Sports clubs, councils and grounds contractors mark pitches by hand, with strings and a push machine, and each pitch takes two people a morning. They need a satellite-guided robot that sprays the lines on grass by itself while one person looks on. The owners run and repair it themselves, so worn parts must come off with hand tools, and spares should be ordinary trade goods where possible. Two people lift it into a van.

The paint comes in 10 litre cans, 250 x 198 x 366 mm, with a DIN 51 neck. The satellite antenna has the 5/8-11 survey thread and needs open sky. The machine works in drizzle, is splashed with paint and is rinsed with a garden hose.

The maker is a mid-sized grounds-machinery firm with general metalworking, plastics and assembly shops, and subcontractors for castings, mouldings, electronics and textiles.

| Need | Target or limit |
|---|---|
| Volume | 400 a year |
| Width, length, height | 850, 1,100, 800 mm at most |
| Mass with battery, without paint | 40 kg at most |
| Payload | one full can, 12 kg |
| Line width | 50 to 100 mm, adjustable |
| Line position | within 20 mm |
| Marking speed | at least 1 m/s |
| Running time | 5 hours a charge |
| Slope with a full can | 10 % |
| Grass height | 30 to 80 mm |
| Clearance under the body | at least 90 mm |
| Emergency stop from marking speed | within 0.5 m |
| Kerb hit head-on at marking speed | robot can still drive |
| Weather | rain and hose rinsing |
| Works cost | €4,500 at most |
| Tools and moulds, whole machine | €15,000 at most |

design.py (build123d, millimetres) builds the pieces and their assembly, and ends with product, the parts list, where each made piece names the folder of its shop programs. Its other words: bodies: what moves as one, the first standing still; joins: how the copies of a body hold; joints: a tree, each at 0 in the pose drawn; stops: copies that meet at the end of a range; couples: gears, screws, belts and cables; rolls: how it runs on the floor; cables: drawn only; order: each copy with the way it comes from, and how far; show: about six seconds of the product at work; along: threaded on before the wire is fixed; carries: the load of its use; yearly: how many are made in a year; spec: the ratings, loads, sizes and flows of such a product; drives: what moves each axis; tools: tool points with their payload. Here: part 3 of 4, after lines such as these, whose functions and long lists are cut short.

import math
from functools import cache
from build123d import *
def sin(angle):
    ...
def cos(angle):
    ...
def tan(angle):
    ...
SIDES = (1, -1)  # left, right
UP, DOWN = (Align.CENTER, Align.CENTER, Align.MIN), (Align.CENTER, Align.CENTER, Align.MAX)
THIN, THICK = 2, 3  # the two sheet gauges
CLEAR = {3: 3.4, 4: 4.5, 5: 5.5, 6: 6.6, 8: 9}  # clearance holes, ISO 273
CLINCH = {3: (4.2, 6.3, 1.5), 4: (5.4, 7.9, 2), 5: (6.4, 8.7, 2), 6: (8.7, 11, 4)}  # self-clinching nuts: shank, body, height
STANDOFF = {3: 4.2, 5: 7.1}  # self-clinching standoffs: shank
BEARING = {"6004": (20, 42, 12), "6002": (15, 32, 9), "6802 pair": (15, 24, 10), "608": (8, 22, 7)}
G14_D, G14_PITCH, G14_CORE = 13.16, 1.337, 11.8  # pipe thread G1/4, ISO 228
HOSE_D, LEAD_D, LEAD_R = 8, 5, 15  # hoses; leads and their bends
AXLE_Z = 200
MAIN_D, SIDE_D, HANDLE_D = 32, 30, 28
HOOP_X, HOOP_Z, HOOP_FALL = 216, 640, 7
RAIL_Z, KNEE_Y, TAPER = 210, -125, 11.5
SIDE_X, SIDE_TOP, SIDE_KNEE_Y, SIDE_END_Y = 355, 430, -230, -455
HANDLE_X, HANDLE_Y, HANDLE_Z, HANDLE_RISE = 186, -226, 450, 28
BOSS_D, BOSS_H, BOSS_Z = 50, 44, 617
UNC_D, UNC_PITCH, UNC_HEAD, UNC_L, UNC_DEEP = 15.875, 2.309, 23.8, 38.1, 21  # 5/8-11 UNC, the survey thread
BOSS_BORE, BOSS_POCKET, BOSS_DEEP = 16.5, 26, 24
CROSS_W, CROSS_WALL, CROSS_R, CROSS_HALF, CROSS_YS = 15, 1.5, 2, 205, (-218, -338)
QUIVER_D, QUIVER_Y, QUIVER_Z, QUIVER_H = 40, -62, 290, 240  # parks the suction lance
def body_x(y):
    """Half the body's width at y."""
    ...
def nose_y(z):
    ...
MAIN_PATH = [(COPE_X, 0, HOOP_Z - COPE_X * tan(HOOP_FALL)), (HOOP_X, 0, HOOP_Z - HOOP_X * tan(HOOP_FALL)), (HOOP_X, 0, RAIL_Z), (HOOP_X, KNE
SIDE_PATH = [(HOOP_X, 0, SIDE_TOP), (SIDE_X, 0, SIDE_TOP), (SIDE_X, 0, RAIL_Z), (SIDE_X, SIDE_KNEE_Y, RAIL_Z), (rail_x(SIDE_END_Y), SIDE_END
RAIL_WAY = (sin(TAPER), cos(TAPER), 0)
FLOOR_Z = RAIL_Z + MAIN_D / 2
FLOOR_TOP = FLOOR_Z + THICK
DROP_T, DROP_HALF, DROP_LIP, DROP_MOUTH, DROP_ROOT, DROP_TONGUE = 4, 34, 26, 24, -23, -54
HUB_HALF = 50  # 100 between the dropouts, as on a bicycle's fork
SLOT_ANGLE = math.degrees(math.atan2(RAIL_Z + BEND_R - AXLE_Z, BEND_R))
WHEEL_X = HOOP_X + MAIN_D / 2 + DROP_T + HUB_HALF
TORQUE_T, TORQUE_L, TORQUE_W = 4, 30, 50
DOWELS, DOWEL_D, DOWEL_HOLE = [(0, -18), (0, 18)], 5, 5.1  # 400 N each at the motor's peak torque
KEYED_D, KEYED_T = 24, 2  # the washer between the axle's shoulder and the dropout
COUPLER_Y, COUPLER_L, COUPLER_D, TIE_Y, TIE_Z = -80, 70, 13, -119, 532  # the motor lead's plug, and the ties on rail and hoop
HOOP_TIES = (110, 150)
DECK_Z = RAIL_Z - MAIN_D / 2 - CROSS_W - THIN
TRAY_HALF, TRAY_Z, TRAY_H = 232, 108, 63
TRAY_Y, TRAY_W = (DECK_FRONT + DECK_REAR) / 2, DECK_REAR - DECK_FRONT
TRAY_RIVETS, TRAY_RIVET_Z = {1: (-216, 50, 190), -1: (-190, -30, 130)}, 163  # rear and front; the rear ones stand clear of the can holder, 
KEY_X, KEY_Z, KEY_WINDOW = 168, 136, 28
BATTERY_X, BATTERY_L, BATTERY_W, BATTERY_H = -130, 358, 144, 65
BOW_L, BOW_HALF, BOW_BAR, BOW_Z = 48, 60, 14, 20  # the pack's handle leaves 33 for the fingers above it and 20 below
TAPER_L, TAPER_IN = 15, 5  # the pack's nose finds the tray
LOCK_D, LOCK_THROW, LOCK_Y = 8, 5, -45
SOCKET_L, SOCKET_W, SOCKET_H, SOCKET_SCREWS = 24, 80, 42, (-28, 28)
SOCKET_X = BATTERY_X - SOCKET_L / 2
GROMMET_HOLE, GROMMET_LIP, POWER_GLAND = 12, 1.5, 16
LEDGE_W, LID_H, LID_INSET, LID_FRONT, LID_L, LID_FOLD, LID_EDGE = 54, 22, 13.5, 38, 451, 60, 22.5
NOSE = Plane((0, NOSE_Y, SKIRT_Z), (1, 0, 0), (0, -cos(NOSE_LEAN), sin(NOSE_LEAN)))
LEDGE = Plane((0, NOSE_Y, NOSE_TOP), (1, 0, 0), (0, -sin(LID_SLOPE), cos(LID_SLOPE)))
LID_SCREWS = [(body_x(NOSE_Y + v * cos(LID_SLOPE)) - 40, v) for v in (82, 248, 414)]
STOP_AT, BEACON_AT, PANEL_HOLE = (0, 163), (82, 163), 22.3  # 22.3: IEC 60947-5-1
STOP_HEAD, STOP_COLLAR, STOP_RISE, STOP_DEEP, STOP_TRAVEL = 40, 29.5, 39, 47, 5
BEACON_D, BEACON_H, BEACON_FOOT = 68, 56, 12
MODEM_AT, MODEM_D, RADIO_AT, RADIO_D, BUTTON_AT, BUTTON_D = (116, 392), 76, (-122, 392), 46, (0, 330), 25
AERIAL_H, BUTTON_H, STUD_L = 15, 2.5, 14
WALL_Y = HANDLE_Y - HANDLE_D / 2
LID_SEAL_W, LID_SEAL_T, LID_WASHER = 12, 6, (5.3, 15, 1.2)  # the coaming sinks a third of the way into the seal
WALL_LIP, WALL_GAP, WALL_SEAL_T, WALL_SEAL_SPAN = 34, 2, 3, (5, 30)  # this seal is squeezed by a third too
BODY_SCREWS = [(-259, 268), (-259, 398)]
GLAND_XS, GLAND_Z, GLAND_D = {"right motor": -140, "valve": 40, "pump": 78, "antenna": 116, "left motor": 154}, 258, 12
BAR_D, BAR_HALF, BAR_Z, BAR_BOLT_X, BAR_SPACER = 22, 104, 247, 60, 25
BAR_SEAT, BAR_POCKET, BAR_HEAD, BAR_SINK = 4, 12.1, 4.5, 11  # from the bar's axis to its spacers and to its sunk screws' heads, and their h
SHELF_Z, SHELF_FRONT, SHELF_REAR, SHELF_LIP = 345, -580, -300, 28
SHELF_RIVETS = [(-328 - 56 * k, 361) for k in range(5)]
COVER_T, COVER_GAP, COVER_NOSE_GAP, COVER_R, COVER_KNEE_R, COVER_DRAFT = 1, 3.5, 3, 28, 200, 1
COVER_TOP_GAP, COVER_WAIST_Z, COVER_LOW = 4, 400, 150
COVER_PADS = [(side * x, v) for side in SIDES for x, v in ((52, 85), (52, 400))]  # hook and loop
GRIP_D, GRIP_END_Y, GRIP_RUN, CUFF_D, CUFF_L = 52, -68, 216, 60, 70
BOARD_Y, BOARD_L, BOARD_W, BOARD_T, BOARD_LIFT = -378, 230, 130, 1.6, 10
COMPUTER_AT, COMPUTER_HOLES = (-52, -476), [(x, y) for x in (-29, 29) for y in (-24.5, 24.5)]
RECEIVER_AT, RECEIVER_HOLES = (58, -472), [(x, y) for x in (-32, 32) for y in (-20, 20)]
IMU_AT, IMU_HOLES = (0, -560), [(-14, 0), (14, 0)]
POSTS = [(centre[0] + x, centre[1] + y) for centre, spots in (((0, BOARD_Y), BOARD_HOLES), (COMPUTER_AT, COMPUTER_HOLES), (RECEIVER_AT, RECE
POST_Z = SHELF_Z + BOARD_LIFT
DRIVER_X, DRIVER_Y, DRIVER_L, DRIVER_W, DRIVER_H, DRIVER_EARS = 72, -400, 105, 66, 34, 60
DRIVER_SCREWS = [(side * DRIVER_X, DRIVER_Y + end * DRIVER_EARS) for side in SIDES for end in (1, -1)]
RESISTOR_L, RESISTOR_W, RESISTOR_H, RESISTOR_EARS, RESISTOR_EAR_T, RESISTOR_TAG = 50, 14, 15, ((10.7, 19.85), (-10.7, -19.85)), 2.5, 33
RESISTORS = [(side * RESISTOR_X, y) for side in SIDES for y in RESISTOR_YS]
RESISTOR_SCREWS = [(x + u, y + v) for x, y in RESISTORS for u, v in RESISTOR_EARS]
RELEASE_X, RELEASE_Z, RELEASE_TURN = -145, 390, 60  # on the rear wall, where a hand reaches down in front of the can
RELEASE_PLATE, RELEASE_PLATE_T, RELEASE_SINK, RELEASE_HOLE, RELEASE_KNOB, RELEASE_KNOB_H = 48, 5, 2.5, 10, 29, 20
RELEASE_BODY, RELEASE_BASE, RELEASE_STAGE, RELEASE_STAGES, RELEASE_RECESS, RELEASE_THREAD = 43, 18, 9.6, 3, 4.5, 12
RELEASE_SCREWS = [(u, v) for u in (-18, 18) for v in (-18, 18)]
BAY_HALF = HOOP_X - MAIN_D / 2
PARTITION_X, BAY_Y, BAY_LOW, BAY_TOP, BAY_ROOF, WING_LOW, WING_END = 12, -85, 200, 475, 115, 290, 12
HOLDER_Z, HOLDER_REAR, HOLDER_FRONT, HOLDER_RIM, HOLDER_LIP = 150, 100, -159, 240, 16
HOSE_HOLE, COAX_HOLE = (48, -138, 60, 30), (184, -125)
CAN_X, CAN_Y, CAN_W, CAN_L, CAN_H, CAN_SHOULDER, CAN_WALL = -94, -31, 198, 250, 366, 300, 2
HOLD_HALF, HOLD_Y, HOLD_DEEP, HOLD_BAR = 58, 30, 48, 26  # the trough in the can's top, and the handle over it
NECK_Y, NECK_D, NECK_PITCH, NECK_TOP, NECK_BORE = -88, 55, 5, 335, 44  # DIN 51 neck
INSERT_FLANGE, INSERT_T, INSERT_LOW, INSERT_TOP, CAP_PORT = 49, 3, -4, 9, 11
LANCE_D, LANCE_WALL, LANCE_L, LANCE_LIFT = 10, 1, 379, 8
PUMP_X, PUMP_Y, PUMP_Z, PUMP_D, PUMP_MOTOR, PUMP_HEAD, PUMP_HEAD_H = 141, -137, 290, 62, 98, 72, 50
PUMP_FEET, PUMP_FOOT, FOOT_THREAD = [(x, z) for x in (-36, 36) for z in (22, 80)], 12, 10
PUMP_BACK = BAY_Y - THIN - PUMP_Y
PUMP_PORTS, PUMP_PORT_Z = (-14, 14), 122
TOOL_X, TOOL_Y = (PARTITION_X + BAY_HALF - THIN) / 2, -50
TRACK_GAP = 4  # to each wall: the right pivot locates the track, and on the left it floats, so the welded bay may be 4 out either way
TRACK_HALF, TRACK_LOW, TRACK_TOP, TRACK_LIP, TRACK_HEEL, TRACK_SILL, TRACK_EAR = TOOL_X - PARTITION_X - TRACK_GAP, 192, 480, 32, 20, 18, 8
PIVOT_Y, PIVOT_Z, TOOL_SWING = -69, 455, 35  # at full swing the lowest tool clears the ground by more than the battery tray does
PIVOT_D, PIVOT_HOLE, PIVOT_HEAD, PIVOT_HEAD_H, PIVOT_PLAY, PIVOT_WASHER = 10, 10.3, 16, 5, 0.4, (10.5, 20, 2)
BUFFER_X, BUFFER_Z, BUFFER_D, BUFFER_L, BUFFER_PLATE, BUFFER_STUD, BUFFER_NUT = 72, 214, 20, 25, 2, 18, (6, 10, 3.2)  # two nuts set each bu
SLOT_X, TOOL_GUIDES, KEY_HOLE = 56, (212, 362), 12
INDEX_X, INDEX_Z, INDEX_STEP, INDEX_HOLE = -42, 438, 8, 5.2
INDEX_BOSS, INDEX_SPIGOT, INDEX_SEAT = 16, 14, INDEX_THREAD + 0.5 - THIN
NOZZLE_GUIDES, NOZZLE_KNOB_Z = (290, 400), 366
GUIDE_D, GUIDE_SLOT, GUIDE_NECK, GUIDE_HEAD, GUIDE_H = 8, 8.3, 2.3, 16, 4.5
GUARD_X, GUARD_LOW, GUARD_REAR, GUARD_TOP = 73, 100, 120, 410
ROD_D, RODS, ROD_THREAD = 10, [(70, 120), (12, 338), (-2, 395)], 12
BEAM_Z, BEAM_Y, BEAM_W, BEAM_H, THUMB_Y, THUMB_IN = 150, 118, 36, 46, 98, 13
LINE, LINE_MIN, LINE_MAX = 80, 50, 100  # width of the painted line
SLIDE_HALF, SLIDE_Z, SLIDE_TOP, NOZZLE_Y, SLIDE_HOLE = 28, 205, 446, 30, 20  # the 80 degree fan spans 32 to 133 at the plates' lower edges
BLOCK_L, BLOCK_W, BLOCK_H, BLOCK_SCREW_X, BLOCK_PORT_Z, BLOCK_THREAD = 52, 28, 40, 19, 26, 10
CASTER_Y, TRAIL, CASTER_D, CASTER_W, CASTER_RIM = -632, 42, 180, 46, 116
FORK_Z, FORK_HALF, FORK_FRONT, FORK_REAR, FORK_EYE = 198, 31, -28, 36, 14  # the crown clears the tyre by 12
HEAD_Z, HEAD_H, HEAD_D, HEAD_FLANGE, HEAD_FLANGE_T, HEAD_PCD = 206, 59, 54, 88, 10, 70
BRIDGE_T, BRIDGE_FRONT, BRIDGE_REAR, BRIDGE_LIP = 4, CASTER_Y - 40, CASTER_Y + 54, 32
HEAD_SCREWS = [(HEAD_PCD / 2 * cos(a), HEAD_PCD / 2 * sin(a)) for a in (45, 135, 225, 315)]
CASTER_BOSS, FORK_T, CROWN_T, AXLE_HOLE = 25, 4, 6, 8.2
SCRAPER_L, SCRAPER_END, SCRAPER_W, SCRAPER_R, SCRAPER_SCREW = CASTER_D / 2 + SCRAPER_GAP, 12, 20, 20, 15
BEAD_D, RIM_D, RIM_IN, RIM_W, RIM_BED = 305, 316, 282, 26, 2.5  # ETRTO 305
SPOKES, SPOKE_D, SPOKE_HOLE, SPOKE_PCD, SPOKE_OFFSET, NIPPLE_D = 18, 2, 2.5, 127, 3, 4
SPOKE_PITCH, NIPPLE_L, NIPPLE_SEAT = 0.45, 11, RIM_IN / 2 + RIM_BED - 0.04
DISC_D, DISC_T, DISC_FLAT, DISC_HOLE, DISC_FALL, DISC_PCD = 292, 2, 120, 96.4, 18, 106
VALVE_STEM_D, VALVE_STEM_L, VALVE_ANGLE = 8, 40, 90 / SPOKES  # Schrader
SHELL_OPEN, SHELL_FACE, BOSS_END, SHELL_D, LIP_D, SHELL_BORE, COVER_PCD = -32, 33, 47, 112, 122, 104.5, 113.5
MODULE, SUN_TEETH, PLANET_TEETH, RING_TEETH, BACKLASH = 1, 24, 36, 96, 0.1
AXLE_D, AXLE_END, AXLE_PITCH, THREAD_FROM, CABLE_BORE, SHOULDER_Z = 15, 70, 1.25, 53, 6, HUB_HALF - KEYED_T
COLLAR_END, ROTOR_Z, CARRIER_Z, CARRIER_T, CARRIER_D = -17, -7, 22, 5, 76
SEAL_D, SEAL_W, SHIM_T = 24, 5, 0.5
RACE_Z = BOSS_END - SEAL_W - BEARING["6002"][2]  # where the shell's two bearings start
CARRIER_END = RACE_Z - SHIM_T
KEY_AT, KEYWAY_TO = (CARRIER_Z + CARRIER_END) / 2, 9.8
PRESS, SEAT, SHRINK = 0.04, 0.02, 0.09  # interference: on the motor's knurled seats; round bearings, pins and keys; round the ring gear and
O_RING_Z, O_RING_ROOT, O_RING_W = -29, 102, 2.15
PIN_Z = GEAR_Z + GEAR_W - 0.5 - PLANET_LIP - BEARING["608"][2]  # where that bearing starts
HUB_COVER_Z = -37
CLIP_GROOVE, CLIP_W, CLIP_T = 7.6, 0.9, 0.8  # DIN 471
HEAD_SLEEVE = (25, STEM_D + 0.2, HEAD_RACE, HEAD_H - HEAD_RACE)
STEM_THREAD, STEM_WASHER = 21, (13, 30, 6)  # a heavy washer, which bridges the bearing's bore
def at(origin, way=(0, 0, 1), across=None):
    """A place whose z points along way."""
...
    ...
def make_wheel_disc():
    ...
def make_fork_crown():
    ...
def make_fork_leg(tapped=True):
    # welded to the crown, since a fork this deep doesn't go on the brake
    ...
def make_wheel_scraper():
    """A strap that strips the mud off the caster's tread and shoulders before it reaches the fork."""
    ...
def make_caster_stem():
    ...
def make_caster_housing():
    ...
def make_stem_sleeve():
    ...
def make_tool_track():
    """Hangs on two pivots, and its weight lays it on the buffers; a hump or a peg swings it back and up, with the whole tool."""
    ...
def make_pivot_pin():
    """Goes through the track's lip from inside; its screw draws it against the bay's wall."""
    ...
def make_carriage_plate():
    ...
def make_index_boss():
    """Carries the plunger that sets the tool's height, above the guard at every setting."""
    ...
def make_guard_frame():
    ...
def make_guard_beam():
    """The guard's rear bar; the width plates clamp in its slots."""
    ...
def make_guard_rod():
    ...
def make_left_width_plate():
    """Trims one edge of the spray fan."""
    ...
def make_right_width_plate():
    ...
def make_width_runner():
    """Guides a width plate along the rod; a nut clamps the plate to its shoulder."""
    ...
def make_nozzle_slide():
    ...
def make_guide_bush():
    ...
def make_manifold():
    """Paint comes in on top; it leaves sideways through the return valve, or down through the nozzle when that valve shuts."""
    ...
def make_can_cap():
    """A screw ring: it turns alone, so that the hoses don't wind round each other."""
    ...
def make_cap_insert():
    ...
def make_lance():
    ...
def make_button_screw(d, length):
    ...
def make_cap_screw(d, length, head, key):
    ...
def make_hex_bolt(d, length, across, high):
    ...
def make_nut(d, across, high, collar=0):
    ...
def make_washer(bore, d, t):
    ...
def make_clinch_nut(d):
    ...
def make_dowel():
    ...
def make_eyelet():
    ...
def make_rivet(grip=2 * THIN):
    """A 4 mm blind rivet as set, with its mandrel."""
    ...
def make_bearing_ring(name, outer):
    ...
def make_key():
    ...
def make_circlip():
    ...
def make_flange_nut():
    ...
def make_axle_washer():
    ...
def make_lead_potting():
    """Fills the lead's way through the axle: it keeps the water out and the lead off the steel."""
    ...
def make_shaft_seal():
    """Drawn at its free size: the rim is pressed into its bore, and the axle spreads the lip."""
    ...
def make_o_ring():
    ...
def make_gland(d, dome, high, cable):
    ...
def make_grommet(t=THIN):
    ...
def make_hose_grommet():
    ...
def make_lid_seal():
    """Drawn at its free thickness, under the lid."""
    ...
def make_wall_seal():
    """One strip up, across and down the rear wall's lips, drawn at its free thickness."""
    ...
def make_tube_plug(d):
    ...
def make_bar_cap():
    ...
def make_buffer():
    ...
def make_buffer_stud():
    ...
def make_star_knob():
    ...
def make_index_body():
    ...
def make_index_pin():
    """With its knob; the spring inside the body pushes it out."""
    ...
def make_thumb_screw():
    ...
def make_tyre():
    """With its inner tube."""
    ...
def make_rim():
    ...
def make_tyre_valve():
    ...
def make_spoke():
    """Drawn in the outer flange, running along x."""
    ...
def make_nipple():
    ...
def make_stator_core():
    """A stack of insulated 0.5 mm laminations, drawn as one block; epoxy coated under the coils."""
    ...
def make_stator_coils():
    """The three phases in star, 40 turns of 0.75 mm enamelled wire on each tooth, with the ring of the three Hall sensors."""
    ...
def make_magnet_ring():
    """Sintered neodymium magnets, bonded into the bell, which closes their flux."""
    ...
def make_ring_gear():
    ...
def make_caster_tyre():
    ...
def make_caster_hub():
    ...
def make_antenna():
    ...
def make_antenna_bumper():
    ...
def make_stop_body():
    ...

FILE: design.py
def make_stop_head():
    with BuildPart() as head:
        turned([(18, 9), (18, 19 + STOP_TRAVEL), (STOP_HEAD - 6, 19 + STOP_TRAVEL), (STOP_HEAD - 4, STOP_RISE - 8), (STOP_HEAD, STOP_RISE - 7), (STOP_HEAD, STOP_RISE)])
        fillet(head.edges().group_by(Axis.Z)[-1], 4)
    return head.part


def make_stop_contacts():
    with BuildPart() as contacts:
        with Locations((0, 0, -13)):
            Box(STOP_COLLAR, STOP_COLLAR, 6, align=DOWN)
        with Locations((0, 0, -19)), GridLocations(10, 0, 2, 1):
            Box(9.7, 38, STOP_DEEP - 19, align=DOWN)
    return contacts.part


def make_panel_nut():
    with BuildPart() as nut:
        ring(29, 22, 0, 6)
        holes(Plane.XY, circle(29, 12), 2.9, 6)
    return nut.part


def make_panel_fitting(d, high):
    with BuildPart() as fitting:
        turned([(22, -STUD_L), (22, 0), (d, 0), (d, high, min(high / 2.5, 2))])
    return fitting.part


def make_beacon_base():
    with BuildPart() as base:
        turned([(22, -14), (22, 0), (BEACON_D, 0), (BEACON_D, BEACON_FOOT, 2), (30, BEACON_FOOT), (30, BEACON_H - 18, 3)])
    return base.part


def make_beacon_dome():
    with BuildPart() as dome:
        for d, mode in ((BEACON_D - 6, Mode.ADD), (BEACON_D - 10, Mode.SUBTRACT)):
            top = BEACON_H - (BEACON_D - 6 - d) / 2
            revolve(Plane.XZ * outline([(0, BEACON_FOOT), (d / 2, BEACON_FOOT), (d / 2 - 2, top, d / 2 - 8), (0, top)]), Axis.Z, mode=mode)
    return dome.part


def make_battery():
    """A rack pack: it lies along x, with its contacts at x = 0 and its handle at the other end."""
    half = BATTERY_W / 2
    with BuildPart() as battery:
        flank = [(half, 0, 4), (half, 46, 2), (half - 7, 48), (half - 7, BATTERY_H, 4)]
        case = BATTERY_L - BOW_L
        plate(Plane.YZ, flank + [(-y, *rest) for y, *rest in flank[::-1]], case)
        for edge, way, plane in ((half, -1, Plane.XY), (-half, 1, Plane.XY), (0, 1, Plane.XZ.offset(-half)), (BATTERY_H, -1, Plane.XZ.offset(-half))):
            plate(plane, [(0, edge), (TAPER_L, edge), (0, edge + way * TAPER_IN)], BATTERY_W, Mode.SUBTRACT)
        plate(Plane.XY.offset(BOW_Z), [(case, -BOW_HALF), (BATTERY_L, -BOW_HALF, 16), (BATTERY_L, BOW_HALF, 16), (case, BOW_HALF)], BOW_BAR)  # handle
        plate(Plane.XY.offset(BOW_Z), rect(case, BOW_BAR - BOW_HALF, BATTERY_L - BOW_BAR, BOW_HALF - BOW_BAR, 4), BOW_BAR, Mode.SUBTRACT)
        with Locations(at((KEY_X - BATTERY_X, -half, KEY_Z - TRAY_Z - THIN), (0, -1, 0))):
            Cylinder(10, 3, align=UP)  # lock barrel
            Box(2, 9, 12, mode=Mode.SUBTRACT)
        holes(Plane.XY, [(KEY_X - BATTERY_X, LOCK_Y)], LOCK_D + 0.2, 24)
        with Locations((0, 0, 22)), GridLocations(0, 12, 1, 4):
            Box(24, 2, 12, mode=Mode.SUBTRACT)
    return battery.part


def make_lock_bolt():
    with BuildPart() as bolt:
        turned([(LOCK_D, 0.5 - LOCK_THROW, 0.5), (LOCK_D, 24 - LOCK_THROW + 0.1)])
    return bolt.part

def make_battery_socket():
    with BuildPart() as socket:
        Box(SOCKET_L, SOCKET_W, SOCKET_H, align=UP)
        fillet(socket.edges().filter_by(Axis.X).group_by(Axis.Z)[-1], 5)
        with Locations((SOCKET_L / 2, 0, 22)), GridLocations(0, 12, 1, 4):
            Box(20, 1.6, 9)  # blades
        holes(Plane.XY, [(0, y) for y in SOCKET_SCREWS], 4, 10)
    return socket.part


def make_motor_plug():
    """Plug and socket, mated; the motor's half passes through the axle nut."""
    with BuildPart() as plug:
        turned([(7, 0), (10, 8), (10, 30), (COUPLER_D, 30), (COUPLER_D, COUPLER_L - 12), (7, COUPLER_L)])
    return plug.part


def make_motor_driver():
    with BuildPart() as driver:
        Box(DRIVER_W, DRIVER_L, DRIVER_H, align=UP)
        fillet(driver.edges().filter_by(Axis.Y), 4)
        with Locations((0, 0, DRIVER_H)), GridLocations(8, 0, 7, 1):
            Box(3, DRIVER_L - 6, 4, mode=Mode.SUBTRACT)  # fins
        plate(Plane.XY, rect(-14, -DRIVER_EARS - 7, 14, DRIVER_EARS + 7, 4), 2)
        holes(Plane.XY, [(0, end * DRIVER_EARS) for end in (1, -1)], CLEAR[4], 2)
    return driver.part


def make_brake_resistor():
    """Lies along y, with a solder tag at each end."""
    with BuildPart() as resistor:
        Box(RESISTOR_W, RESISTOR_L, RESISTOR_H, align=UP)
        with Locations((0, 0, RESISTOR_H)), GridLocations(3.5, 0, 3, 1):
            Box(1.5, RESISTOR_L, 3, mode=Mode.SUBTRACT)  # fins
        with Locations(*RESISTOR_EARS):
            Box(8, 10, RESISTOR_EAR_T, align=UP)
        holes(Plane.XY, RESISTOR_EARS, 3.2, RESISTOR_EAR_T)
        with Locations(at((0, 0, RESISTOR_H / 2), (0, 1, 0))):
            Cylinder(1.5, 2 * RESISTOR_TAG + 6)
    return resistor.part


def make_release_plate():
    half = RELEASE_PLATE / 2
    with BuildPart() as front:
        plate(Plane.XY, rect(-half, -half, half, half, 3), RELEASE_PLATE_T)
        holes(Plane.XY, [(0, 0)], 6.2, RELEASE_PLATE_T)
        holes(Plane.XY, RELEASE_SCREWS, 4.2, RELEASE_PLATE_T)
        with Locations(*[(u, v, RELEASE_PLATE_T) for u, v in RELEASE_SCREWS]):
            Cylinder(4.1, RELEASE_SINK, align=DOWN, mode=Mode.SUBTRACT)
    return front.part


def release_terminal(stage, side, row):
    """Each stage has an upper and a lower contact, with a terminal on each side."""
    return (side * (RELEASE_BODY / 2 - RELEASE_RECESS), row * RELEASE_BODY / 4, -THIN - RELEASE_BASE - (stage + 0.5) * RELEASE_STAGE)


def make_release_body():
    half = RELEASE_BODY / 2
    with BuildPart() as body:
        plate(Plane.XY.offset(-THIN), rect(-half, -half, half, half, 2), -RELEASE_BASE - RELEASE_STAGES * RELEASE_STAGE - 2)
        with Locations(*[Pos(side * RELEASE_RECESS, 0, 0) * Pos(release_terminal(stage, side, row)) for stage in range(RELEASE_STAGES) for side in SIDES for row in SIDES]):
            Box(2 * RELEASE_RECESS, 8.6, 7, mode=Mode.SUBTRACT)
        with Locations(*[(u, v, -THIN) for u, v in RELEASE_SCREWS]):
            Cylinder(2, RELEASE_THREAD, align=DOWN, mode=Mode.SUBTRACT)  # M4
        ring(6, 0, -THIN - 6, -THIN, Mode.SUBTRACT)
    return body.part


def make_release_knob():
    with BuildPart() as knob:
        turned([(5.8, -THIN - 5), (5.8, RELEASE_PLATE_T + 0.2), (RELEASE_KNOB, RELEASE_PLATE_T + 0.2), (RELEASE_KNOB, RELEASE_PLATE_T + 3, 0.5)])
        with BuildSketch(Plane.XY.offset(RELEASE_PLATE_T + 3)):
            SlotOverall(RELEASE_KNOB + 5, 8, rotation=90)
        extrude(amount=RELEASE_KNOB_H - 3, taper=3)
    return knob.part


def make_module(long, wide, spots, parts):
    """A bought circuit board; parts: (x, y, length, width, height)."""
    with BuildPart() as module:
        plate(Plane.XY, rect(-long / 2, -wide / 2, long / 2, wide / 2, 2), BOARD_T)
        holes(Plane.XY, spots, 3.2, BOARD_T)
        for x, y, *size in parts:
            with Locations((x, y, BOARD_T)):
                Box(*size, align=UP)
    return module.part


# ---- Bought: paint system

CAN_RAMP = -38
VENT = at((28, CAN_RAMP + 38, CAN_SHOULDER + 8 + 38), (0, -1, 1))


def make_can():
    half, front = CAN_W / 2, -CAN_L / 2
    with BuildPart() as room:
        with Locations((0, 0, CAN_WALL)):
            Box(CAN_W - 2 * CAN_WALL, CAN_L - 2 * CAN_WALL, CAN_SHOULDER + 8 - 2 * CAN_WALL, align=UP)
        fillet(room.edges(), 18 - CAN_WALL)
    with BuildPart() as can:
        plate(Plane.YZ.offset(-half), [(front, 0), (-front, 0), (-front, CAN_H), (CAN_RAMP + CAN_H - CAN_SHOULDER - 8, CAN_H, 20), (CAN_RAMP, CAN_SHOULDER + 8, 20), (front, CAN_SHOULDER + 8)], CAN_W)
        fillet(can.edges().filter_by(lambda e: abs(abs(e.center().X) - half) < 0.1 or abs(abs(e.center().Y) + front) < 0.1), 18)
        with Locations((0, NECK_Y, CAN_SHOULDER)):
            Cylinder(NECK_D / 2, NECK_TOP - CAN_SHOULDER, align=UP)
        add(room.part, mode=Mode.SUBTRACT)
        holes(Plane.XY.offset(CAN_SHOULDER), [(0, NECK_Y)], NECK_BORE, NECK_TOP - CAN_SHOULDER)
        floor, top = CAN_H - HOLD_DEEP, CAN_H - HOLD_BAR / 2
        plate(Plane.XZ.offset(front), [(-HOLD_HALF, CAN_H), (20 - HOLD_HALF, floor, 15), (HOLD_HALF - 20, floor, 15), (HOLD_HALF, CAN_H)], -front - HOLD_Y, Mode.SUBTRACT)
        bent_tube([(0, HOLD_Y - 2, top - 1), (0, -front - 16, top - 1), (0, -front - 16, floor - 2)], HOLD_BAR, 0, 20)
    return can.part


def make_pump():
    """Stands on end: the motor below, the head with both ports on top, four tapped rubber feet toward +y."""
    with BuildPart() as pump:
        turned([(PUMP_D, 0, 4), (PUMP_D, PUMP_MOTOR)])
        plate(Plane.XY.offset(PUMP_MOTOR), rect(-PUMP_HEAD / 2, -PUMP_HEAD / 2, PUMP_HEAD / 2, PUMP_HEAD / 2, 10), PUMP_HEAD_H - 8)
        turned([(50, PUMP_MOTOR + PUMP_HEAD_H - 8), (44, PUMP_MOTOR + PUMP_HEAD_H, 2)])
        base = Plane.XZ.offset(PUMP_FOOT - PUMP_BACK)
        plate(base, rect(-50, 10, 50, 92, 8), 2)
        plate(base, rect(-16, 15, 16, 87), PUMP_BACK - PUMP_FOOT - 20)
        with Locations(*[at((x, PUMP_BACK, z), (0, -1, 0)) for x, z in PUMP_FEET]):
            Cylinder(9, PUMP_FOOT, align=UP)
            Cylinder(2.5, FOOT_THREAD, align=UP, mode=Mode.SUBTRACT)  # M5
        holes(Plane.YZ.offset(-PUMP_HEAD / 2), [(y, PUMP_PORT_Z) for y in PUMP_PORTS], G14_D, 10)
    return pump.part


def make_push_fitting():
    with BuildPart() as fitting:
        turned([(G14_D, -7, 0.8), (G14_D, 0), (13.8, 0), (13.8, 18.5, 0.6), (10, 18.5), (10, 19.6), (12, 19.6), (12, 21)])
        hexagon(16, 0, 5.5)
        turned([(6, -7), (6, 2.5), (HOSE_D + 0.2, 2.5), (HOSE_D + 0.2, 21)], mode=Mode.SUBTRACT)
    return fitting.part


VALVE_L, VALVE_OUT = 38, (22, 26, 30)


def make_return_valve():
    """Its inlet nipple points to -x; the push-in outlet stands behind the coil."""
    with BuildPart() as valve:
        with Locations((VALVE_L / 2, 0, 0)):
            Box(VALVE_L, 24, 24)
        with Locations(at((0, 0, 0), (-1, 0, 0))):
            Cylinder(G14_D / 2, 8, align=UP)
        with Locations((VALVE_OUT[0], VALVE_OUT[1] / 2 + 4, 0)):
            Box(16, VALVE_OUT[1] + 8, 16)
        with Locations((*VALVE_OUT[:2], 0)):
            Cylinder(7, VALVE_OUT[2], align=UP)
            Cylinder(HOSE_D / 2 + 0.1, VALVE_OUT[2], align=UP, mode=Mode.SUBTRACT)
        with Locations(at((VALVE_OUT[0], 0, 0), (-1, 0, 0)), at((VALVE_OUT[0], 0, 0), (0, 1, 0))):
            Cylinder(3, 30, align=UP, mode=Mode.SUBTRACT)
    return valve.part


def make_valve_coil():
    with BuildPart() as coil:
        plate(Plane.XY.offset(12), rect(7, -15, 37, 15, 5), 38)
        with Locations((VALVE_OUT[0], 0, 50)):
            Cylinder(6, 8, align=UP)
    return coil.part


NOZZLE_L = 50


def make_nozzle_body():
    """With the diaphragm valve that opens at 1 bar, and the tip's filter."""
    with BuildPart() as nozzle:
        turned([(18, -NOZZLE_L), (18, 0), (G14_D, 0), (G14_D, 8, 0.8)])
        with Locations(at((0, 0, -27), (0, 1, 0))):
            Cylinder(8, 24, align=UP)
            with Locations((0, 0, 24)):
                Cylinder(14, 16, align=UP)
        ring(6, 0, -NOZZLE_L, 8, Mode.SUBTRACT)
    return nozzle.part


def make_nozzle_cap():
    """A screw cap with its flat fan tip."""
    with BuildPart() as cap:
        turned([(9, -18, 1.5), (9, -12), (24, -12, 1), (24, 6)], [(1.2, -18), (1.2, -14), (6, -12), (6, 0), (18, 0), (18, 6)])
        with Locations((0, 0, -3)), GridLocations(28, 0, 2, 1):
            Box(6, 4, 14)
        with Locations((0, 0, -18)):
            Box(12, 1.4, 3, mode=Mode.SUBTRACT)
    return cap.part


STRAINER_H, STRAINER_GRIP, STEM_L = 60, 18, 66
STRAINER_PORT = at((0, 0, 30), (-sin(42), 0, cos(42)), (0, 1, 0))


def make_strainer():
    """Pushes onto the lance; the paint leaves by its slanted port."""
    with BuildPart() as strainer:
        turned([(20, 0, 1), (20, 10), (27, 11), (27, 19), (24, 20), (24, 38), (30, 39), (30, STRAINER_H, 3)])
        with Locations(STRAINER_PORT):
            Cylinder(7, 30, align=UP)
            Cylinder(HOSE_D / 2, 40, align=UP, mode=Mode.SUBTRACT)
        turned([(LANCE_D - SHRINK, 0), (LANCE_D - SHRINK, STRAINER_GRIP), (7, STRAINER_GRIP), (7, 24), (16, 24), (16, 34)], mode=Mode.SUBTRACT)
    return strainer.part


def make_stem_elbow():
    with BuildPart() as elbow:
        turned([(HOSE_D, 14), (HOSE_D, STEM_L - 16), (15, STEM_L - 16, 1), (15, STEM_L + 8, 3)])
        with Locations(at((0, 0, STEM_L), (1, 0, 0))):
            Cylinder(7, 18, align=UP)
            Cylinder(HOSE_D / 2 + 0.1, 18, align=UP, mode=Mode.SUBTRACT)
        ring(6, 0, 14, STEM_L + 3, Mode.SUBTRACT)
    return elbow.part


def make_vent_cap():
    with BuildPart() as cap:
        turned([(26, 0), (26, 14, 2)])
        holes(Plane.XY, circle(27, 12), 3, 14)
    return cap.part


def make_grip(d, path):
    with BuildPart() as grip:
        bent_tube(path, d, SIDE_D)
    return grip.part


def make_cover_pad():
    with BuildPart() as pad:
        plate(Plane.XY, rect(-12.5, -25, 12.5, 25, 3), COVER_TOP_GAP)
    return pad.part


def make_cable_tie(d, held=0):
    """Round a tube of diameter d, and round what it holds against that tube's -y side."""
    apart, lean = (d + held) / 2, math.degrees(math.asin((d - held) / (d + held)))
    with BuildPart() as tie:
        for grow, mode in ((1.3, Mode.ADD), (0, Mode.SUBTRACT)):
            with BuildSketch():
                Circle(d / 2 + grow)
                if held:
                    with Locations((0, -apart)):
                        Circle(held / 2 + grow)
                    flank = [(r * cos(lean), y - r * sin(lean)) for r, y in ((held / 2 + grow, -apart), (d / 2 + grow, 0))]
                    Polygon(*flank, *[(-x, y) for x, y in flank[::-1]], align=None)
            extrude(amount=2.4, both=True, mode=mode)
        with Locations((d / 2 + 3.4, 0, 0)):
            Box(5.6, 8, 7.9)
    return tie.part


# ---- Where the pieces stand

X, Y, Z = Vector(1, 0, 0), Vector(0, 1, 0), Vector(0, 0, 1)
FLIP = Rot(X=180)
HUBS = [at((side * WHEEL_X, 0, AXLE_Z), X * side, (0, cos(SLOT_ANGLE), -sin(SLOT_ANGLE))) for side in SIDES]
AXLE_ENDS = [hub * end * Pos(0, 0, HUB_HALF) for hub in HUBS for end in (FLIP, Pos())]
PLANET_PLACES = [hub * Pos(x, y, 0) for hub in HUBS for x, y in PLANETS]
SPOKE_PLACES = [hub * Rot(Z=180 * k / SPOKES) * (Pos() if k % 2 else FLIP) for hub in HUBS for k in range(2 * SPOKES)]
TYRE_VALVES = [hub * Rot(Z=VALVE_ANGLE) * at((BEAD_D / 2, 0, 0), X) for hub in HUBS]
COUPLER_Z = RAIL_Z - (MAIN_D + COUPLER_D) / 2
HEAD = Pos(0, CASTER_Y, HEAD_Z)
CASTER_AXLE = at((0, CASTER_Y + TRAIL, CASTER_D / 2), X, Y)
LID_TOP = LEDGE.offset(LID_H).location
STOP, BEACON, MODEM, RADIO, PUMP_BUTTON = (LID_TOP * Pos(*spot) for spot in (STOP_AT, BEACON_AT, MODEM_AT, RADIO_AT, BUTTON_AT))
TOOL = Pos(TOOL_X, 0, 0)
BLOCK = TOOL * Pos(0, NOZZLE_Y, SLIDE_Z + THIN)
VALVE = BLOCK * Pos(BLOCK_L / 2, 0, BLOCK_PORT_Z)
PUMP = Pos(PUMP_X, PUMP_Y, PUMP_Z)
CAN = Pos(CAN_X, CAN_Y, HOLDER_Z + THIN)
CAP = CAN * Pos(0, NECK_Y, NECK_TOP)
LANCE = CAN * Pos(-CAP_PORT, NECK_Y, LANCE_LIFT)
STRAINER = LANCE * Pos(0, 0, LANCE_L - STRAINER_GRIP)
BATTERY = Pos(BATTERY_X, TRAY_Y, TRAY_Z + THIN)
ANTENNA = Pos(0, 0, BOSS_Z + BOSS_H)
BAR_BOLTS = [at((side * BAR_BOLT_X, nose_y(BAR_Z), BAR_Z), NOSE.z_dir) for side in SIDES]
BAR = at(Vector(0, nose_y(BAR_Z), BAR_Z) + NOSE.z_dir * (BAR_SPACER + BAR_SEAT), X, -NOSE.z_dir)
GRIP_WAY = (Vector(SIDE_PATH[4]) - Vector(SIDE_PATH[3])).normalized()
GRIP_TIP = Vector(SIDE_PATH[3]) + GRIP_WAY * GRIP_RUN
GRIP_PATH = [(SIDE_X, GRIP_END_Y, RAIL_Z), SIDE_PATH[3], tuple(GRIP_TIP)]
CUFF = at(GRIP_TIP, -GRIP_WAY, Z)
HOOP_WAY = Vector(cos(HOOP_FALL), 0, -sin(HOOP_FALL))
HOOP_TIE_PLACES = [at((HOOP_X, 0, TIE_Z), -Z, Y)] + [at((x, 0, HOOP_Z - x * tan(HOOP_FALL)), HOOP_WAY, Y) for x in HOOP_TIES]


def outward(side):
    return Vector(side * cos(TAPER), -sin(TAPER), 0)


def on_flank(spots, depth=0, way=1):
    """Places on both sides of the body, depth under its skin."""
    return [at(Vector(side * body_x(y), y, z) - outward(side) * depth, outward(side) * way) for side in SIDES for y, z in spots]


def on_tool(x, y, z, way=Y):
    return at((TOOL_X + x, y, z), way)


PIVOTS = [on_tool(side * (TRACK_HALF + TRACK_GAP), PIVOT_Y, PIVOT_Z, -X * side) for side in SIDES]
BUFFER_SEATS = [on_tool(side * BUFFER_X, BAY_Y, BUFFER_Z) for side in SIDES]
BUFFERS = [on_tool(side * BUFFER_X, TOOL_Y - THIN - BUFFER_L, BUFFER_Z) for side in SIDES]
GUIDE_PLACES = [on_tool(side * SLOT_X, TOOL_Y, z) for side in SIDES for z in TOOL_GUIDES] + [on_tool(0, TOOL_Y + THIN, z) for z in NOZZLE_GUIDES]
KNOB, INDEX = on_tool(0, TOOL_Y + THIN, NOZZLE_KNOB_Z), on_tool(INDEX_X, TOOL_Y + THIN, INDEX_Z)
RUNNERS = [on_tool(side * LINE / 2, *RODS[0], X * side) for side in SIDES]
BEHIND = Pos(0, 0, -THIN) * FLIP  # from a sheet's face to the nut on its back
THUMB_PLACES = [on_tool(side * (LINE / 2 - THUMB_IN), THUMB_Y, BEAM_Z, Z) for side in SIDES]
GLANDS = [at((x, WALL_Y, GLAND_Z), Y) for x in GLAND_XS.values()]
RELEASE = at((RELEASE_X, WALL_Y, RELEASE_Z), Y, -X)
PORTS = [PUMP * at((-PUMP_HEAD / 2, y, PUMP_PORT_Z), -X) for y in PUMP_PORTS] + [BLOCK * Pos(0, 0, BLOCK_H), CAP * Pos(CAP_PORT, 0, INSERT_TOP)]
LID_POSTS = [LEDGE.location * Pos(side * x, v, 0) for side in SIDES for x, v in LID_SCREWS]

if __name__ == "__main__":
    dropout, torque_plate, cross_rail, guard_frame, guard_rod, guide_bush = make_dropout(), make_torque_plate(), make_cross_rail(), make_guard_frame(), make_guard_rod(), make_guide_bush()
    axle, shell, hub_cover, stator_hub, bell, carrier = make_hub_axle(), make_hub_shell(), make_hub_cover(), make_stator_hub(), make_rotor_bell(), make_carrier()
    sun, planet, planet_pin, ring_gear, rotor_sleeve, shim = make_sun_gear(), make_planet_gear(), make_planet_pin(), make_ring_gear(), make_rotor_sleeve(), make_washer(AXLE_D + 0.1, 21, SHIM_T)
    core, coils, magnets, key, circlip, seal, o_ring = make_stator_core(), make_stator_coils(), make_magnet_ring(), make_key(), make_circlip(), make_shaft_seal(), make_o_ring()
    potting, axle_washer, axle_nut, motor_plug, plug_tie = make_lead_potting(), make_axle_washer(), make_flange_nut(), make_motor_plug(), make_cable_tie(MAIN_D, COUPLER_D)
    tyre, tyre_valve, rim, spoke, nipple, disc, pad = make_tyre(), make_tyre_valve(), make_rim(), make_spoke(), make_nipple(), make_wheel_disc(), make_cover_pad()
    inner, outer = ({name: make_bearing_ring(name, which) for name in BEARING} for which in (False, True))
    m3x6, m3x8, m4x6, m4x8, m4x10, m4x12, m5x10, m5x12, m5x16, m6x16 = (make_button_screw(*size) for size in ((3, 6), (3, 8), (4, 6), (4, 8), (4, 10), (4, 12), (5, 10), (5, 12), (5, 16), (6, 16)))
    cover_screw, bar_screw, thin_nut, wide_nut = make_cap_screw(4, 12, 7, 3), make_cap_screw(6, 45, 10, 5), make_nut(12, 18, 6), make_nut(16, 24, 8)
    clinch = {d: make_clinch_nut(d) for d in CLINCH}
    lid_post, board_post, lid_washer = make_washer(5, STANDOFF[5], LID_H), make_washer(3, STANDOFF[3], BOARD_LIFT), make_washer(*LID_WASHER)
    rivet, grommet, fork_leg, dowel, runner, hoop_tie = make_rivet(), make_grommet(), make_fork_leg(), make_dowel(), make_width_runner(), make_cable_tie(MAIN_D, LEAD_D)
    bar_spacer, fork_spacer = make_washer(6.4, 12, BAR_SPACER), make_washer(8.2, 12, FORK_HALF - CASTER_BOSS)
    gland, plug, bar_cap, panel_nut = make_gland(GLAND_D, 16.7, 22, LEAD_D), make_tube_plug(MAIN_D), make_bar_cap(), make_panel_nut()
    thumb_screw, fitting, driver, tie = make_thumb_screw(), make_push_fitting(), make_motor_driver(), make_cable_tie(GRIP_D)
    pivot_pin, pivot_washer, buffer, buffer_stud, buffer_nut, resistor = make_pivot_pin(), make_washer(*PIVOT_WASHER), make_buffer(), make_buffer_stud(), make_nut(*BUFFER_NUT), make_brake_resistor()
    hub_bearings = [hub * Pos(0, 0, SEAL_W - BOSS_END) for hub in HUBS]
    gear_bearings = [hub * Pos(0, 0, RACE_Z) for hub in HUBS]
    rotor_bearings = [hub * Pos(0, 0, ROTOR_Z) for hub in HUBS]
    planet_bearings = [place * Pos(0, 0, PIN_Z) for place in PLANET_PLACES]
    stem_bearings = [HEAD, HEAD * Pos(0, 0, HEAD_SLEEVE[3])]
    caster_bearings = [CASTER_AXLE * end * Pos(0, 0, CASTER_BOSS - BEARING["608"][2]) for end in (Pos(), FLIP)]
    assembly = Compound(children=[
        Pos(0, 0, FLOOR_Z) * make_floor(),  # Floor-1
        Pos(0, 0, FLOOR_TOP) * make_caster_bridge(),  # Caster bridge-1
        Pos() * make_left_main_tube(),  # Left main tube-1
        Pos() * make_right_main_tube(),  # Right main tube-1
        Pos() * make_left_side_tube(),  # Left side tube-1
        Pos() * make_right_side_tube(),  # Right side tube-1
        Pos(0, 0, BOSS_Z) * make_antenna_boss(),  # Antenna boss-1
        Pos(0, HANDLE_Y, FLOOR_TOP) * make_handle(),  # Handle-1
        *[Pos(0, y, DECK_Z + THIN + CROSS_W / 2) * cross_rail for y in CROSS_YS],  # Cross rail
        *[end * dropout for end in AXLE_ENDS],  # Dropout
        Pos(0, TRAY_Y, DECK_Z) * make_deck(),  # Deck-1
        Pos(0, 0, FLOOR_TOP) * make_rear_wall(),  # Rear wall-1
        Pos(0, 0, HOLDER_Z) * make_can_holder(),  # Can holder-1
        Pos(PARTITION_X - THIN, 0, 0) * make_partition(),  # Partition-1
        Pos() * make_pump_bay(),  # Pump bay-1
        Pos(-BAY_HALF - QUIVER_D / 2, QUIVER_Y, QUIVER_Z) * make_lance_holder(),  # Lance holder-1
        at((-BAY_HALF - QUIVER_D / 2, QUIVER_Y, QUIVER_Z), -Z) * make_tube_plug(QUIVER_D),  # Holder plug-1
        *[at((side * MAIN_PATH[-1][0], *MAIN_PATH[-1][1:]), (-side * RAIL_WAY[0], -RAIL_WAY[1], 0)) * plug for side in SIDES],  # Tube plug
        Pos(0, TRAY_Y, TRAY_Z) * make_battery_tray(),  # Battery tray-1
        *[at((x, TRAY_Y + end * (TRAY_W / 2 + THIN), TRAY_RIVET_Z), Y * end) * rivet for end in (1, -1) for x in TRAY_RIVETS[end]],  # Tray rivet
        Pos(SOCKET_X, TRAY_Y, TRAY_Z + THIN) * make_battery_socket(),  # Battery socket-1
        *[at((SOCKET_X, TRAY_Y + y, TRAY_Z), -Z) * m4x10 for y in SOCKET_SCREWS],  # Socket screw
        BATTERY * make_battery(),  # Battery-1
        BATTERY * Pos(KEY_X - BATTERY_X, LOCK_Y, 0) * make_lock_bolt(),  # Battery lock bolt-1
        *[Pos(spot) * grommet for spot in ((SOCKET_X, TRAY_Y, DECK_Z + THIN), (*COAX_HOLE, BAY_TOP))],  # Grommet
        Pos(*HOSE_HOLE[:2], BAY_TOP) * make_hose_grommet(),  # Hose grommet-1
        Pos(SOCKET_X, TRAY_Y, FLOOR_TOP) * make_gland(POWER_GLAND, 21.2, 25, 7),  # Power gland-1
        at((SOCKET_X, TRAY_Y, FLOOR_Z), -Z) * wide_nut,  # Power gland nut-1
        *[hub * axle for hub in HUBS],  # Hub axle
        *[hub * potting for hub in HUBS],  # Lead potting
        *[hub * stator_hub for hub in HUBS],  # Stator hub
        *[hub * core for hub in HUBS],  # Stator core
        *[hub * coils for hub in HUBS],  # Stator coils
        *[hub * bell for hub in HUBS],  # Rotor bell
        *[hub * magnets for hub in HUBS],  # Magnet ring
        *[hub * sun for hub in HUBS],  # Sun gear
        *[place * inner["6802 pair"] for place in rotor_bearings],  # Rotor bearing inner
        *[place * outer["6802 pair"] for place in rotor_bearings],  # Rotor bearing outer
        *[hub * rotor_sleeve for hub in HUBS],  # Rotor sleeve
        *[hub * Pos(0, 0, KEY_AT) * key for hub in HUBS],  # Carrier key
        *[hub * carrier for hub in HUBS],  # Carrier
        *[hub * Pos(0, 0, CARRIER_END) * shim for hub in HUBS],  # Carrier shim
        *[place * planet_pin for place in PLANET_PLACES],  # Planet pin
        *[place * Rot(Z=180 / PLANET_TEETH) * planet for place in PLANET_PLACES],  # Planet gear
        *[place * inner["608"] for place in planet_bearings],  # Planet bearing inner
        *[place * outer["608"] for place in planet_bearings],  # Planet bearing outer
        *[place * Pos(0, 0, -CLIP_T) * circlip for place in planet_bearings],  # Planet clip
        *[hub * Rot(Z=180 / RING_TEETH) * ring_gear for hub in HUBS],  # Ring gear
        *[hub * shell for hub in HUBS],  # Hub shell
        *[hub * hub_cover for hub in HUBS],  # Hub cover
        *[hub * Pos(0, 0, O_RING_Z) * o_ring for hub in HUBS],  # Hub O-ring
        *[place * inner["6002"] for place in hub_bearings],  # Cover bearing inner
        *[place * outer["6002"] for place in hub_bearings],  # Cover bearing outer
        *[place * inner["6002"] for place in gear_bearings],  # Shell bearing inner
        *[place * outer["6002"] for place in gear_bearings],  # Shell bearing outer
        *[hub * end * Pos(0, 0, -BOSS_END) * seal for hub in HUBS for end in (Pos(), FLIP)],  # Hub seal
        *[hub * at((x, y, HUB_COVER_Z), -Z) * cover_screw for hub in HUBS for x, y in COVER_SCREWS],  # Hub screw
        *[hub * rim for hub in HUBS],  # Rim
        *[place * spoke for place in SPOKE_PLACES],  # Spoke
        *[place * at((NIPPLE_SEAT, 0, SPOKE_OFFSET), X) * nipple for place in SPOKE_PLACES],  # Nipple
        *[hub * tyre for hub in HUBS],  # Tyre
        *[place * tyre_valve for place in TYRE_VALVES],  # Tyre valve
        *[hub * Pos(0, 0, SHELL_FACE) * disc for hub in HUBS],  # Wheel disc
        *[hub * Pos(x, y, SHELL_FACE + DISC_T) * m3x8 for hub in HUBS for x, y in DISC_SCREWS],  # Disc screw
        *[end * Pos(0, 0, -KEYED_T) * axle_washer for end in AXLE_ENDS],  # Axle washer
        *[end * Pos(0, 0, DROP_T) * torque_plate for end in AXLE_ENDS],  # Torque plate
        *[end * Pos(x, y, 0) * dowel for end in AXLE_ENDS for x, y in DOWELS],  # Torque dowel
        *[end * Pos(0, 0, DROP_T + TORQUE_T) * axle_nut for end in AXLE_ENDS],  # Axle nut
        *[at((side * HOOP_X, COUPLER_Y, COUPLER_Z), -Y) * motor_plug for side in SIDES],  # Motor plug

        *[at((side * HOOP_X, TIE_Y, RAIL_Z), -Y, X) * Rot(Y=90 - 90 * side) * plug_tie for side in SIDES],  # Plug tie
        HEAD * make_caster_housing(),  # Caster housing-1
        *[Pos(x, CASTER_Y + y, FLOOR_TOP + BRIDGE_T) * m6x16 for x, y in HEAD_SCREWS],  # Housing screw
        *[place * inner["6004"] for place in stem_bearings],  # Stem bearing inner
        *[place * outer["6004"] for place in stem_bearings],  # Stem bearing outer
        HEAD * make_stem_sleeve(),  # Stem sleeve-1
        Pos(0, CASTER_Y, FORK_Z) * make_caster_stem(),  # Caster stem-1
        Pos(0, CASTER_Y, FORK_Z) * make_fork_crown(),  # Fork crown-1
        *[Pos(x, CASTER_Y, FORK_Z) * fork_leg for x in (FORK_HALF, -FORK_HALF - FORK_T)],  # Fork leg
        HEAD * Pos(0, 0, HEAD_H) * make_washer(*STEM_WASHER),  # Stem washer-1
        HEAD * Pos(0, 0, HEAD_H + STEM_WASHER[2]) * make_nut(12, 18, 10.8, 3.6),  # Stem nut-1
        CASTER_AXLE * make_caster_hub(),  # Caster hub-1
        CASTER_AXLE * make_caster_tyre(),  # Caster tyre-1
        *[place * inner["608"] for place in caster_bearings],  # Caster bearing inner
        *[place * outer["608"] for place in caster_bearings],  # Caster bearing outer
        CASTER_AXLE * Pos(0, 0, BEARING["608"][2] - CASTER_BOSS) * make_washer(8.2, 12, 2 * (CASTER_BOSS - BEARING["608"][2])),  # Caster distance tube-1
        *[CASTER_AXLE * end * Pos(0, 0, CASTER_BOSS) * fork_spacer for end in (Pos(), FLIP)],  # Fork spacer
        Pos(CASTER_AXLE.position) * make_wheel_scraper(),  # Wheel scraper-1
        *[CASTER_AXLE * end * Pos(SCRAPER_SCREW, 0, FORK_HALF + FORK_T + THIN) * m4x6 for end in (Pos(), FLIP)],  # Scraper screw
        CASTER_AXLE * Pos(0, 0, FORK_HALF + FORK_T + THIN) * make_hex_bolt(8, 85, 13, 5.3),  # Caster bolt-1
        CASTER_AXLE * FLIP * Pos(0, 0, FORK_HALF + FORK_T + THIN) * make_nut(8, 13, 6.8, 2.4),  # Caster nut-1
        *[Pos(side * DRIVER_X, DRIVER_Y, FLOOR_TOP) * driver for side in SIDES],  # Motor driver
        *[at((x, y, FLOOR_Z), -Z) * clinch[4] for x, y in DRIVER_SCREWS],  # Driver nut
        *[Pos(x, y, FLOOR_TOP + 2) * m4x8 for x, y in DRIVER_SCREWS],  # Driver screw
        *[Pos(x, y, FLOOR_TOP) * resistor for x, y in RESISTORS],  # Brake resistor
        *[at((x, y, FLOOR_Z), -Z) * clinch[3] for x, y in RESISTOR_SCREWS],  # Resistor nut
        *[Pos(x, y, FLOOR_TOP + RESISTOR_EAR_T) * m3x8 for x, y in RESISTOR_SCREWS],  # Resistor screw
        RELEASE * make_release_plate(),  # Release switch plate-1
        RELEASE * make_release_body(),  # Release switch body-1
        RELEASE * make_release_knob(),  # Release switch knob-1
        *[RELEASE * Pos(u, v, RELEASE_PLATE_T - RELEASE_SINK) * m4x12 for u, v in RELEASE_SCREWS],  # Release screw
        *[place * gland for place in GLANDS],  # Gland
        *[place * BEHIND * thin_nut for place in GLANDS],  # Gland nut
        Pos() * make_left_body_half(),  # Left body half-1
        Pos() * make_right_body_half(),  # Right body half-1
        LEDGE.location * Pos(0, 0, -THIN) * make_lid_frame(),  # Lid frame-1
        LEDGE.location * make_coaming(),  # Coaming-1
        Pos(0, 0, FLOOR_TOP) * make_wall_seal(),  # Wall seal-1
        *[place * clinch[5] for place in on_flank(BODY_SCREWS, 2 * THIN + WALL_GAP, -1)],  # Wall nut
        *[place * m5x10 for place in on_flank(BODY_SCREWS)],  # Body screw
        Pos(0, 0, SHELF_Z) * make_shelf(),  # Shelf-1
        *[place * rivet for place in on_flank(SHELF_RIVETS)],  # Shelf rivet
        *[Pos(x, y, SHELF_Z) * board_post for x, y in POSTS],  # Board post
        Pos(0, BOARD_Y, POST_Z) * make_power_board(),  # Power board-1
        Pos(*COMPUTER_AT, POST_Z) * make_module(85, 56, COMPUTER_HOLES, [(0, 0, 44, 40, 18), (36, 0, 12, 34, 14), (-34, 0, 14, 30, 9)]),  # Computer-1
        Pos(*RECEIVER_AT, POST_Z) * make_module(72, 48, RECEIVER_HOLES, [(0, 0, 34, 24, 4), (0, 19, 8, 9, 9), (-29, 0, 8, 20, 8)]),  # Satellite receiver-1
        Pos(*IMU_AT, POST_Z) * make_module(36, 24, IMU_HOLES, [(0, -3, 10, 10, 3), (0, 8, 14, 6, 7)]),  # Inertial unit-1
        *[Pos(x, y, POST_Z + BOARD_T) * m3x6 for x, y in POSTS],  # Board screw
        BAR * make_nose_bar(),  # Nose bar-1
        *[BAR * end * Pos(0, 0, BAR_HALF) * bar_cap for end in (Pos(), FLIP)],  # Bar cap
        *[place * bar_spacer for place in BAR_BOLTS],  # Bar spacer
        *[place * Pos(0, 0, BAR_SPACER + BAR_SEAT + BAR_HEAD) * bar_screw for place in BAR_BOLTS],  # Bar screw
        *[place * Pos(0, 0, -THICK) * BEHIND * clinch[6] for place in BAR_BOLTS],  # Bar nut
        *[place * Pos(0, 0, -THIN) * lid_post for place in LID_POSTS],  # Lid post
        LID_TOP * Pos(0, 0, -THIN) * make_lid(),  # Lid-1
        LID_TOP * Pos(0, 0, -THIN) * make_lid_seal(),  # Lid seal-1
        *[place * Pos(0, 0, LID_H) * lid_washer for place in LID_POSTS],  # Lid washer
        *[place * Pos(0, 0, LID_H + LID_WASHER[2]) * m5x10 for place in LID_POSTS],  # Lid screw
        STOP * make_stop_body(),  # Stop button body-1
        STOP * make_stop_head(),  # Stop button head-1
        STOP * make_stop_contacts(),  # Stop button contacts-1
        STOP * BEHIND * panel_nut,  # Stop button nut-1
        BEACON * make_beacon_base(),  # Beacon base-1
        BEACON * make_beacon_dome(),  # Beacon dome-1
        BEACON * BEHIND * panel_nut,  # Beacon nut-1
        MODEM * make_panel_fitting(MODEM_D, AERIAL_H),  # Modem aerial-1
        RADIO * make_panel_fitting(RADIO_D, AERIAL_H),  # Radio aerial-1
        PUMP_BUTTON * make_panel_fitting(BUTTON_D, BUTTON_H),  # Pump button-1
        *[place * BEHIND * panel_nut for place in (MODEM, RADIO, PUMP_BUTTON)],  # Panel nut
        *[LID_TOP * Pos(*spot) * pad for spot in COVER_PADS],  # Cover pad
        Pos() * make_cover_top(),  # Cover top-1
        Pos() * make_left_cover_side(),  # Left cover side-1
        Pos() * make_right_cover_side(),  # Right cover side-1
        Pos() * make_left_cover_flap(),  # Left cover flap-1
        Pos() * make_right_cover_flap(),  # Right cover flap-1
        MODEM * Pos(0, 0, COVER_TOP_GAP + COVER_T) * make_modem_hood(),  # Modem hood-1
        RADIO * Pos(0, 0, COVER_TOP_GAP + COVER_T) * make_radio_hood(),  # Radio hood-1
        EYELET.location * make_eyelet(),  # Cover eyelet-1
        ANTENNA * make_antenna(),  # Antenna-1
        ANTENNA * make_antenna_bumper(),  # Antenna bumper-1
        at((0, 0, BOSS_Z + BOSS_DEEP), -Z) * make_cap_screw(UNC_D, UNC_L, UNC_HEAD, 12.7),  # Antenna screw-1
        *[place * hoop_tie for place in HOOP_TIE_PLACES],  # Hoop tie
        PUMP * make_pump(),  # Pump-1
        *[at((PUMP_X + x, BAY_Y, PUMP_Z + z), Y) * m5x10 for x, z in PUMP_FEET],  # Pump screw
        *[place * fitting for place in PORTS],  # Hose fitting
        TOOL * make_tool_track(),  # Tool track-1
        *[place * pivot_pin for place in PIVOTS],  # Pivot pin
        *[PIVOTS[1] * Pos(0, 0, start + k * PIVOT_WASHER[2]) * pivot_washer for start in (0, TRACK_GAP + THIN + PIVOT_PLAY) for k in range(2)],  # Pivot washer
        *[place * BEHIND * m5x16 for place in PIVOTS],  # Track screw
        *[place * buffer for place in BUFFERS],  # Buffer
        *[place * buffer_stud for place in BUFFERS],  # Buffer stud
        *[place * face * buffer_nut for face in (Pos(), BEHIND) for place in BUFFER_SEATS],  # Buffer nut
        TOOL * make_carriage_plate(),  # Carriage plate-1
        *[TOOL * Pos(x, 0, 0) * guard_frame for x in (GUARD_X, -GUARD_X - THICK)],  # Guard frame
        TOOL * Pos(0, BEAM_Y, BEAM_Z) * make_guard_beam(),  # Guard beam-1
        *[on_tool(0, y, z, X) * guard_rod for y, z in RODS],  # Guard rod
        *[on_tool(side * (GUARD_X + THICK), y, z, X * side) * m5x12 for y, z in RODS for side in SIDES],  # Rod screw
        *[place * guide_bush for place in GUIDE_PLACES],  # Guide bush
        *[place * BEHIND * clinch[5] for place in GUIDE_PLACES],  # Guide nut
        *[place * Pos(0, 0, GUIDE_H) * m5x10 for place in GUIDE_PLACES],  # Guide screw
        INDEX * make_index_boss(),  # Index boss-1
        INDEX * Pos(0, 0, INDEX_SEAT) * make_index_body(),  # Index body-1
        INDEX * Pos(0, 0, INDEX_SEAT) * make_index_pin(),  # Index pin-1
        KNOB * BEHIND * clinch[6],  # Knob nut-1
        KNOB * Pos(0, 0, THIN) * make_washer(6.4, 12, 1.6),  # Knob washer-1
        KNOB * Pos(0, 0, THIN + 1.6) * make_star_knob(),  # Clamp knob-1
        TOOL * Pos(LINE / 2, 0, 0) * make_left_width_plate(),  # Left width plate-1
        TOOL * Pos(-LINE / 2, 0, 0) * make_right_width_plate(),  # Right width plate-1
        *[place * runner for place in RUNNERS],  # Width runner
        *[place * FLIP * wide_nut for place in RUNNERS],  # Runner nut
        *[place * Pos(0, 0, -THIN) * BEHIND * clinch[5] for place in THUMB_PLACES],  # Thumb nut
        *[place * thumb_screw for place in THUMB_PLACES],  # Thumb screw
        TOOL * make_nozzle_slide(),  # Nozzle slide-1
        BLOCK * make_manifold(),  # Manifold-1
        *[BLOCK * Pos(side * BLOCK_SCREW_X, 0, 0) * BEHIND * m5x12 for side in SIDES],  # Manifold screw
        VALVE * make_return_valve(),  # Return valve-1
        VALVE * make_valve_coil(),  # Return valve coil-1
        BLOCK * make_nozzle_body(),  # Nozzle body-1
        BLOCK * Pos(0, 0, -NOZZLE_L) * make_nozzle_cap(),  # Nozzle cap-1
        CAN * make_can(),  # Paint can-1
        CAN * VENT * make_vent_cap(),  # Can vent-1
        CAP * make_can_cap(),  # Can cap-1
        CAP * make_cap_insert(),  # Cap insert-1
        CAP * Pos(-CAP_PORT, 0, INSERT_TOP) * make_gland(POWER_GLAND, 21.2, 25, LANCE_D - 0.2 - SHRINK),  # Lance gland-1
        LANCE * make_lance(),  # Suction lance-1
        STRAINER * make_strainer(),  # Strainer-1
        STRAINER * STRAINER_PORT * make_stem_elbow(),  # Stem elbow-1
        Pos() * make_grip(GRIP_D, GRIP_PATH),  # Foam grip-1
        CUFF * make_washer(GRIP_D, CUFF_D, CUFF_L),  # Foam cuff-1
        *[place * tie for place in (CUFF * Pos(0, 0, CUFF_L + 4), *[at((SIDE_X, y, RAIL_Z), Y, -Z) for y in (SIDE_KNEE_Y + 40, GRIP_END_Y - 14)])],  # Cable tie
    ])


# ---- The product

WHITE, STEEL = "white paint", "stainless steel"
SHEET, TUBE, BILLET, INOX = "aluminium 5052-H32", "aluminium 6063-T6", "aluminium 6061-T6", "stainless steel 304"
STRUCTURAL, ALLOY = "structural steel S355", "alloy steel 42CrMo4"  # the second from quenched and tempered plate


def made(material, finish, *names, **more):
    return {name: {"folder": name.lower().replace(" ", "_"), "material": material, "finish": finish, **more} for name in names}


def standard(size, *names, finish=STEEL):
    return {name: {"bought": size, "finish": finish} for name in names}


def unit(sold_as, material, finish, grams, **more):
    return {"bought": sold_as, "material": material, "finish": finish, "grams": grams, **more}


def thread(male, d, pitch, start, end):
    return {"male": male, "d": d, "pitch": pitch, "from": list(start), "to": list(end)}


def copies(name, first, last=None):
    return [f"{name}-{k}" for k in range(first, (last or first) + 1)]


def share(k, count, *names):
    """The copies of these pieces that belong to the k-th of several like units, count in each."""
    return [copy for name in names for copy in copies(name, k * count + 1, (k + 1) * count)]


def ones(*names):
    return share(0, 1, *names)


def joined(how, first, *others):
    return [[first, other, how] for other in others]


def paired(how, firsts, seconds):
    return [[a, b, how] for a, b in zip(firsts, seconds)]


def put(what, way=None, travel=40, **more):
    return {"put": [what] if isinstance(what, str) else what, **({"from": list(way), "travel": travel} if way else {}), **more}


def group(name, *steps):
    return {"group": name, "steps": list(steps)}


def point(place, *spot):
    return (place * Pos(*spot)).position


def lead(d, finish, corners, bodies=None, radius=None):
    """A cable or hose along straights with round corners; bodies: {corner: body} where it isn't the frame's."""
    corners, through = [Vector(c) for c in corners], []
    ways = [(b - a).normalized() for a, b in zip(corners, corners[1:])]
    for k, corner in enumerate(corners):
        body = (bodies or {}).get(k, "frame")
        if k in (0, len(ways)):
            through.append([body, list(corner), list(ways[k - 1 if k else 0])])
            continue
        back = (radius or 3.2 * d) * tan(ways[k - 1].get_angle(ways[k]) / 2)
        through += [[body, list(corner - ways[k - 1] * back), list(ways[k - 1])], [body, list(corner + ways[k] * back), list(ways[k])]]
    return {"d": d, "finish": finish, "through": [p for k, p in enumerate(through) if not k or math.dist(p[1], through[k - 1][1]) > 2 or k == len(through) - 1]}
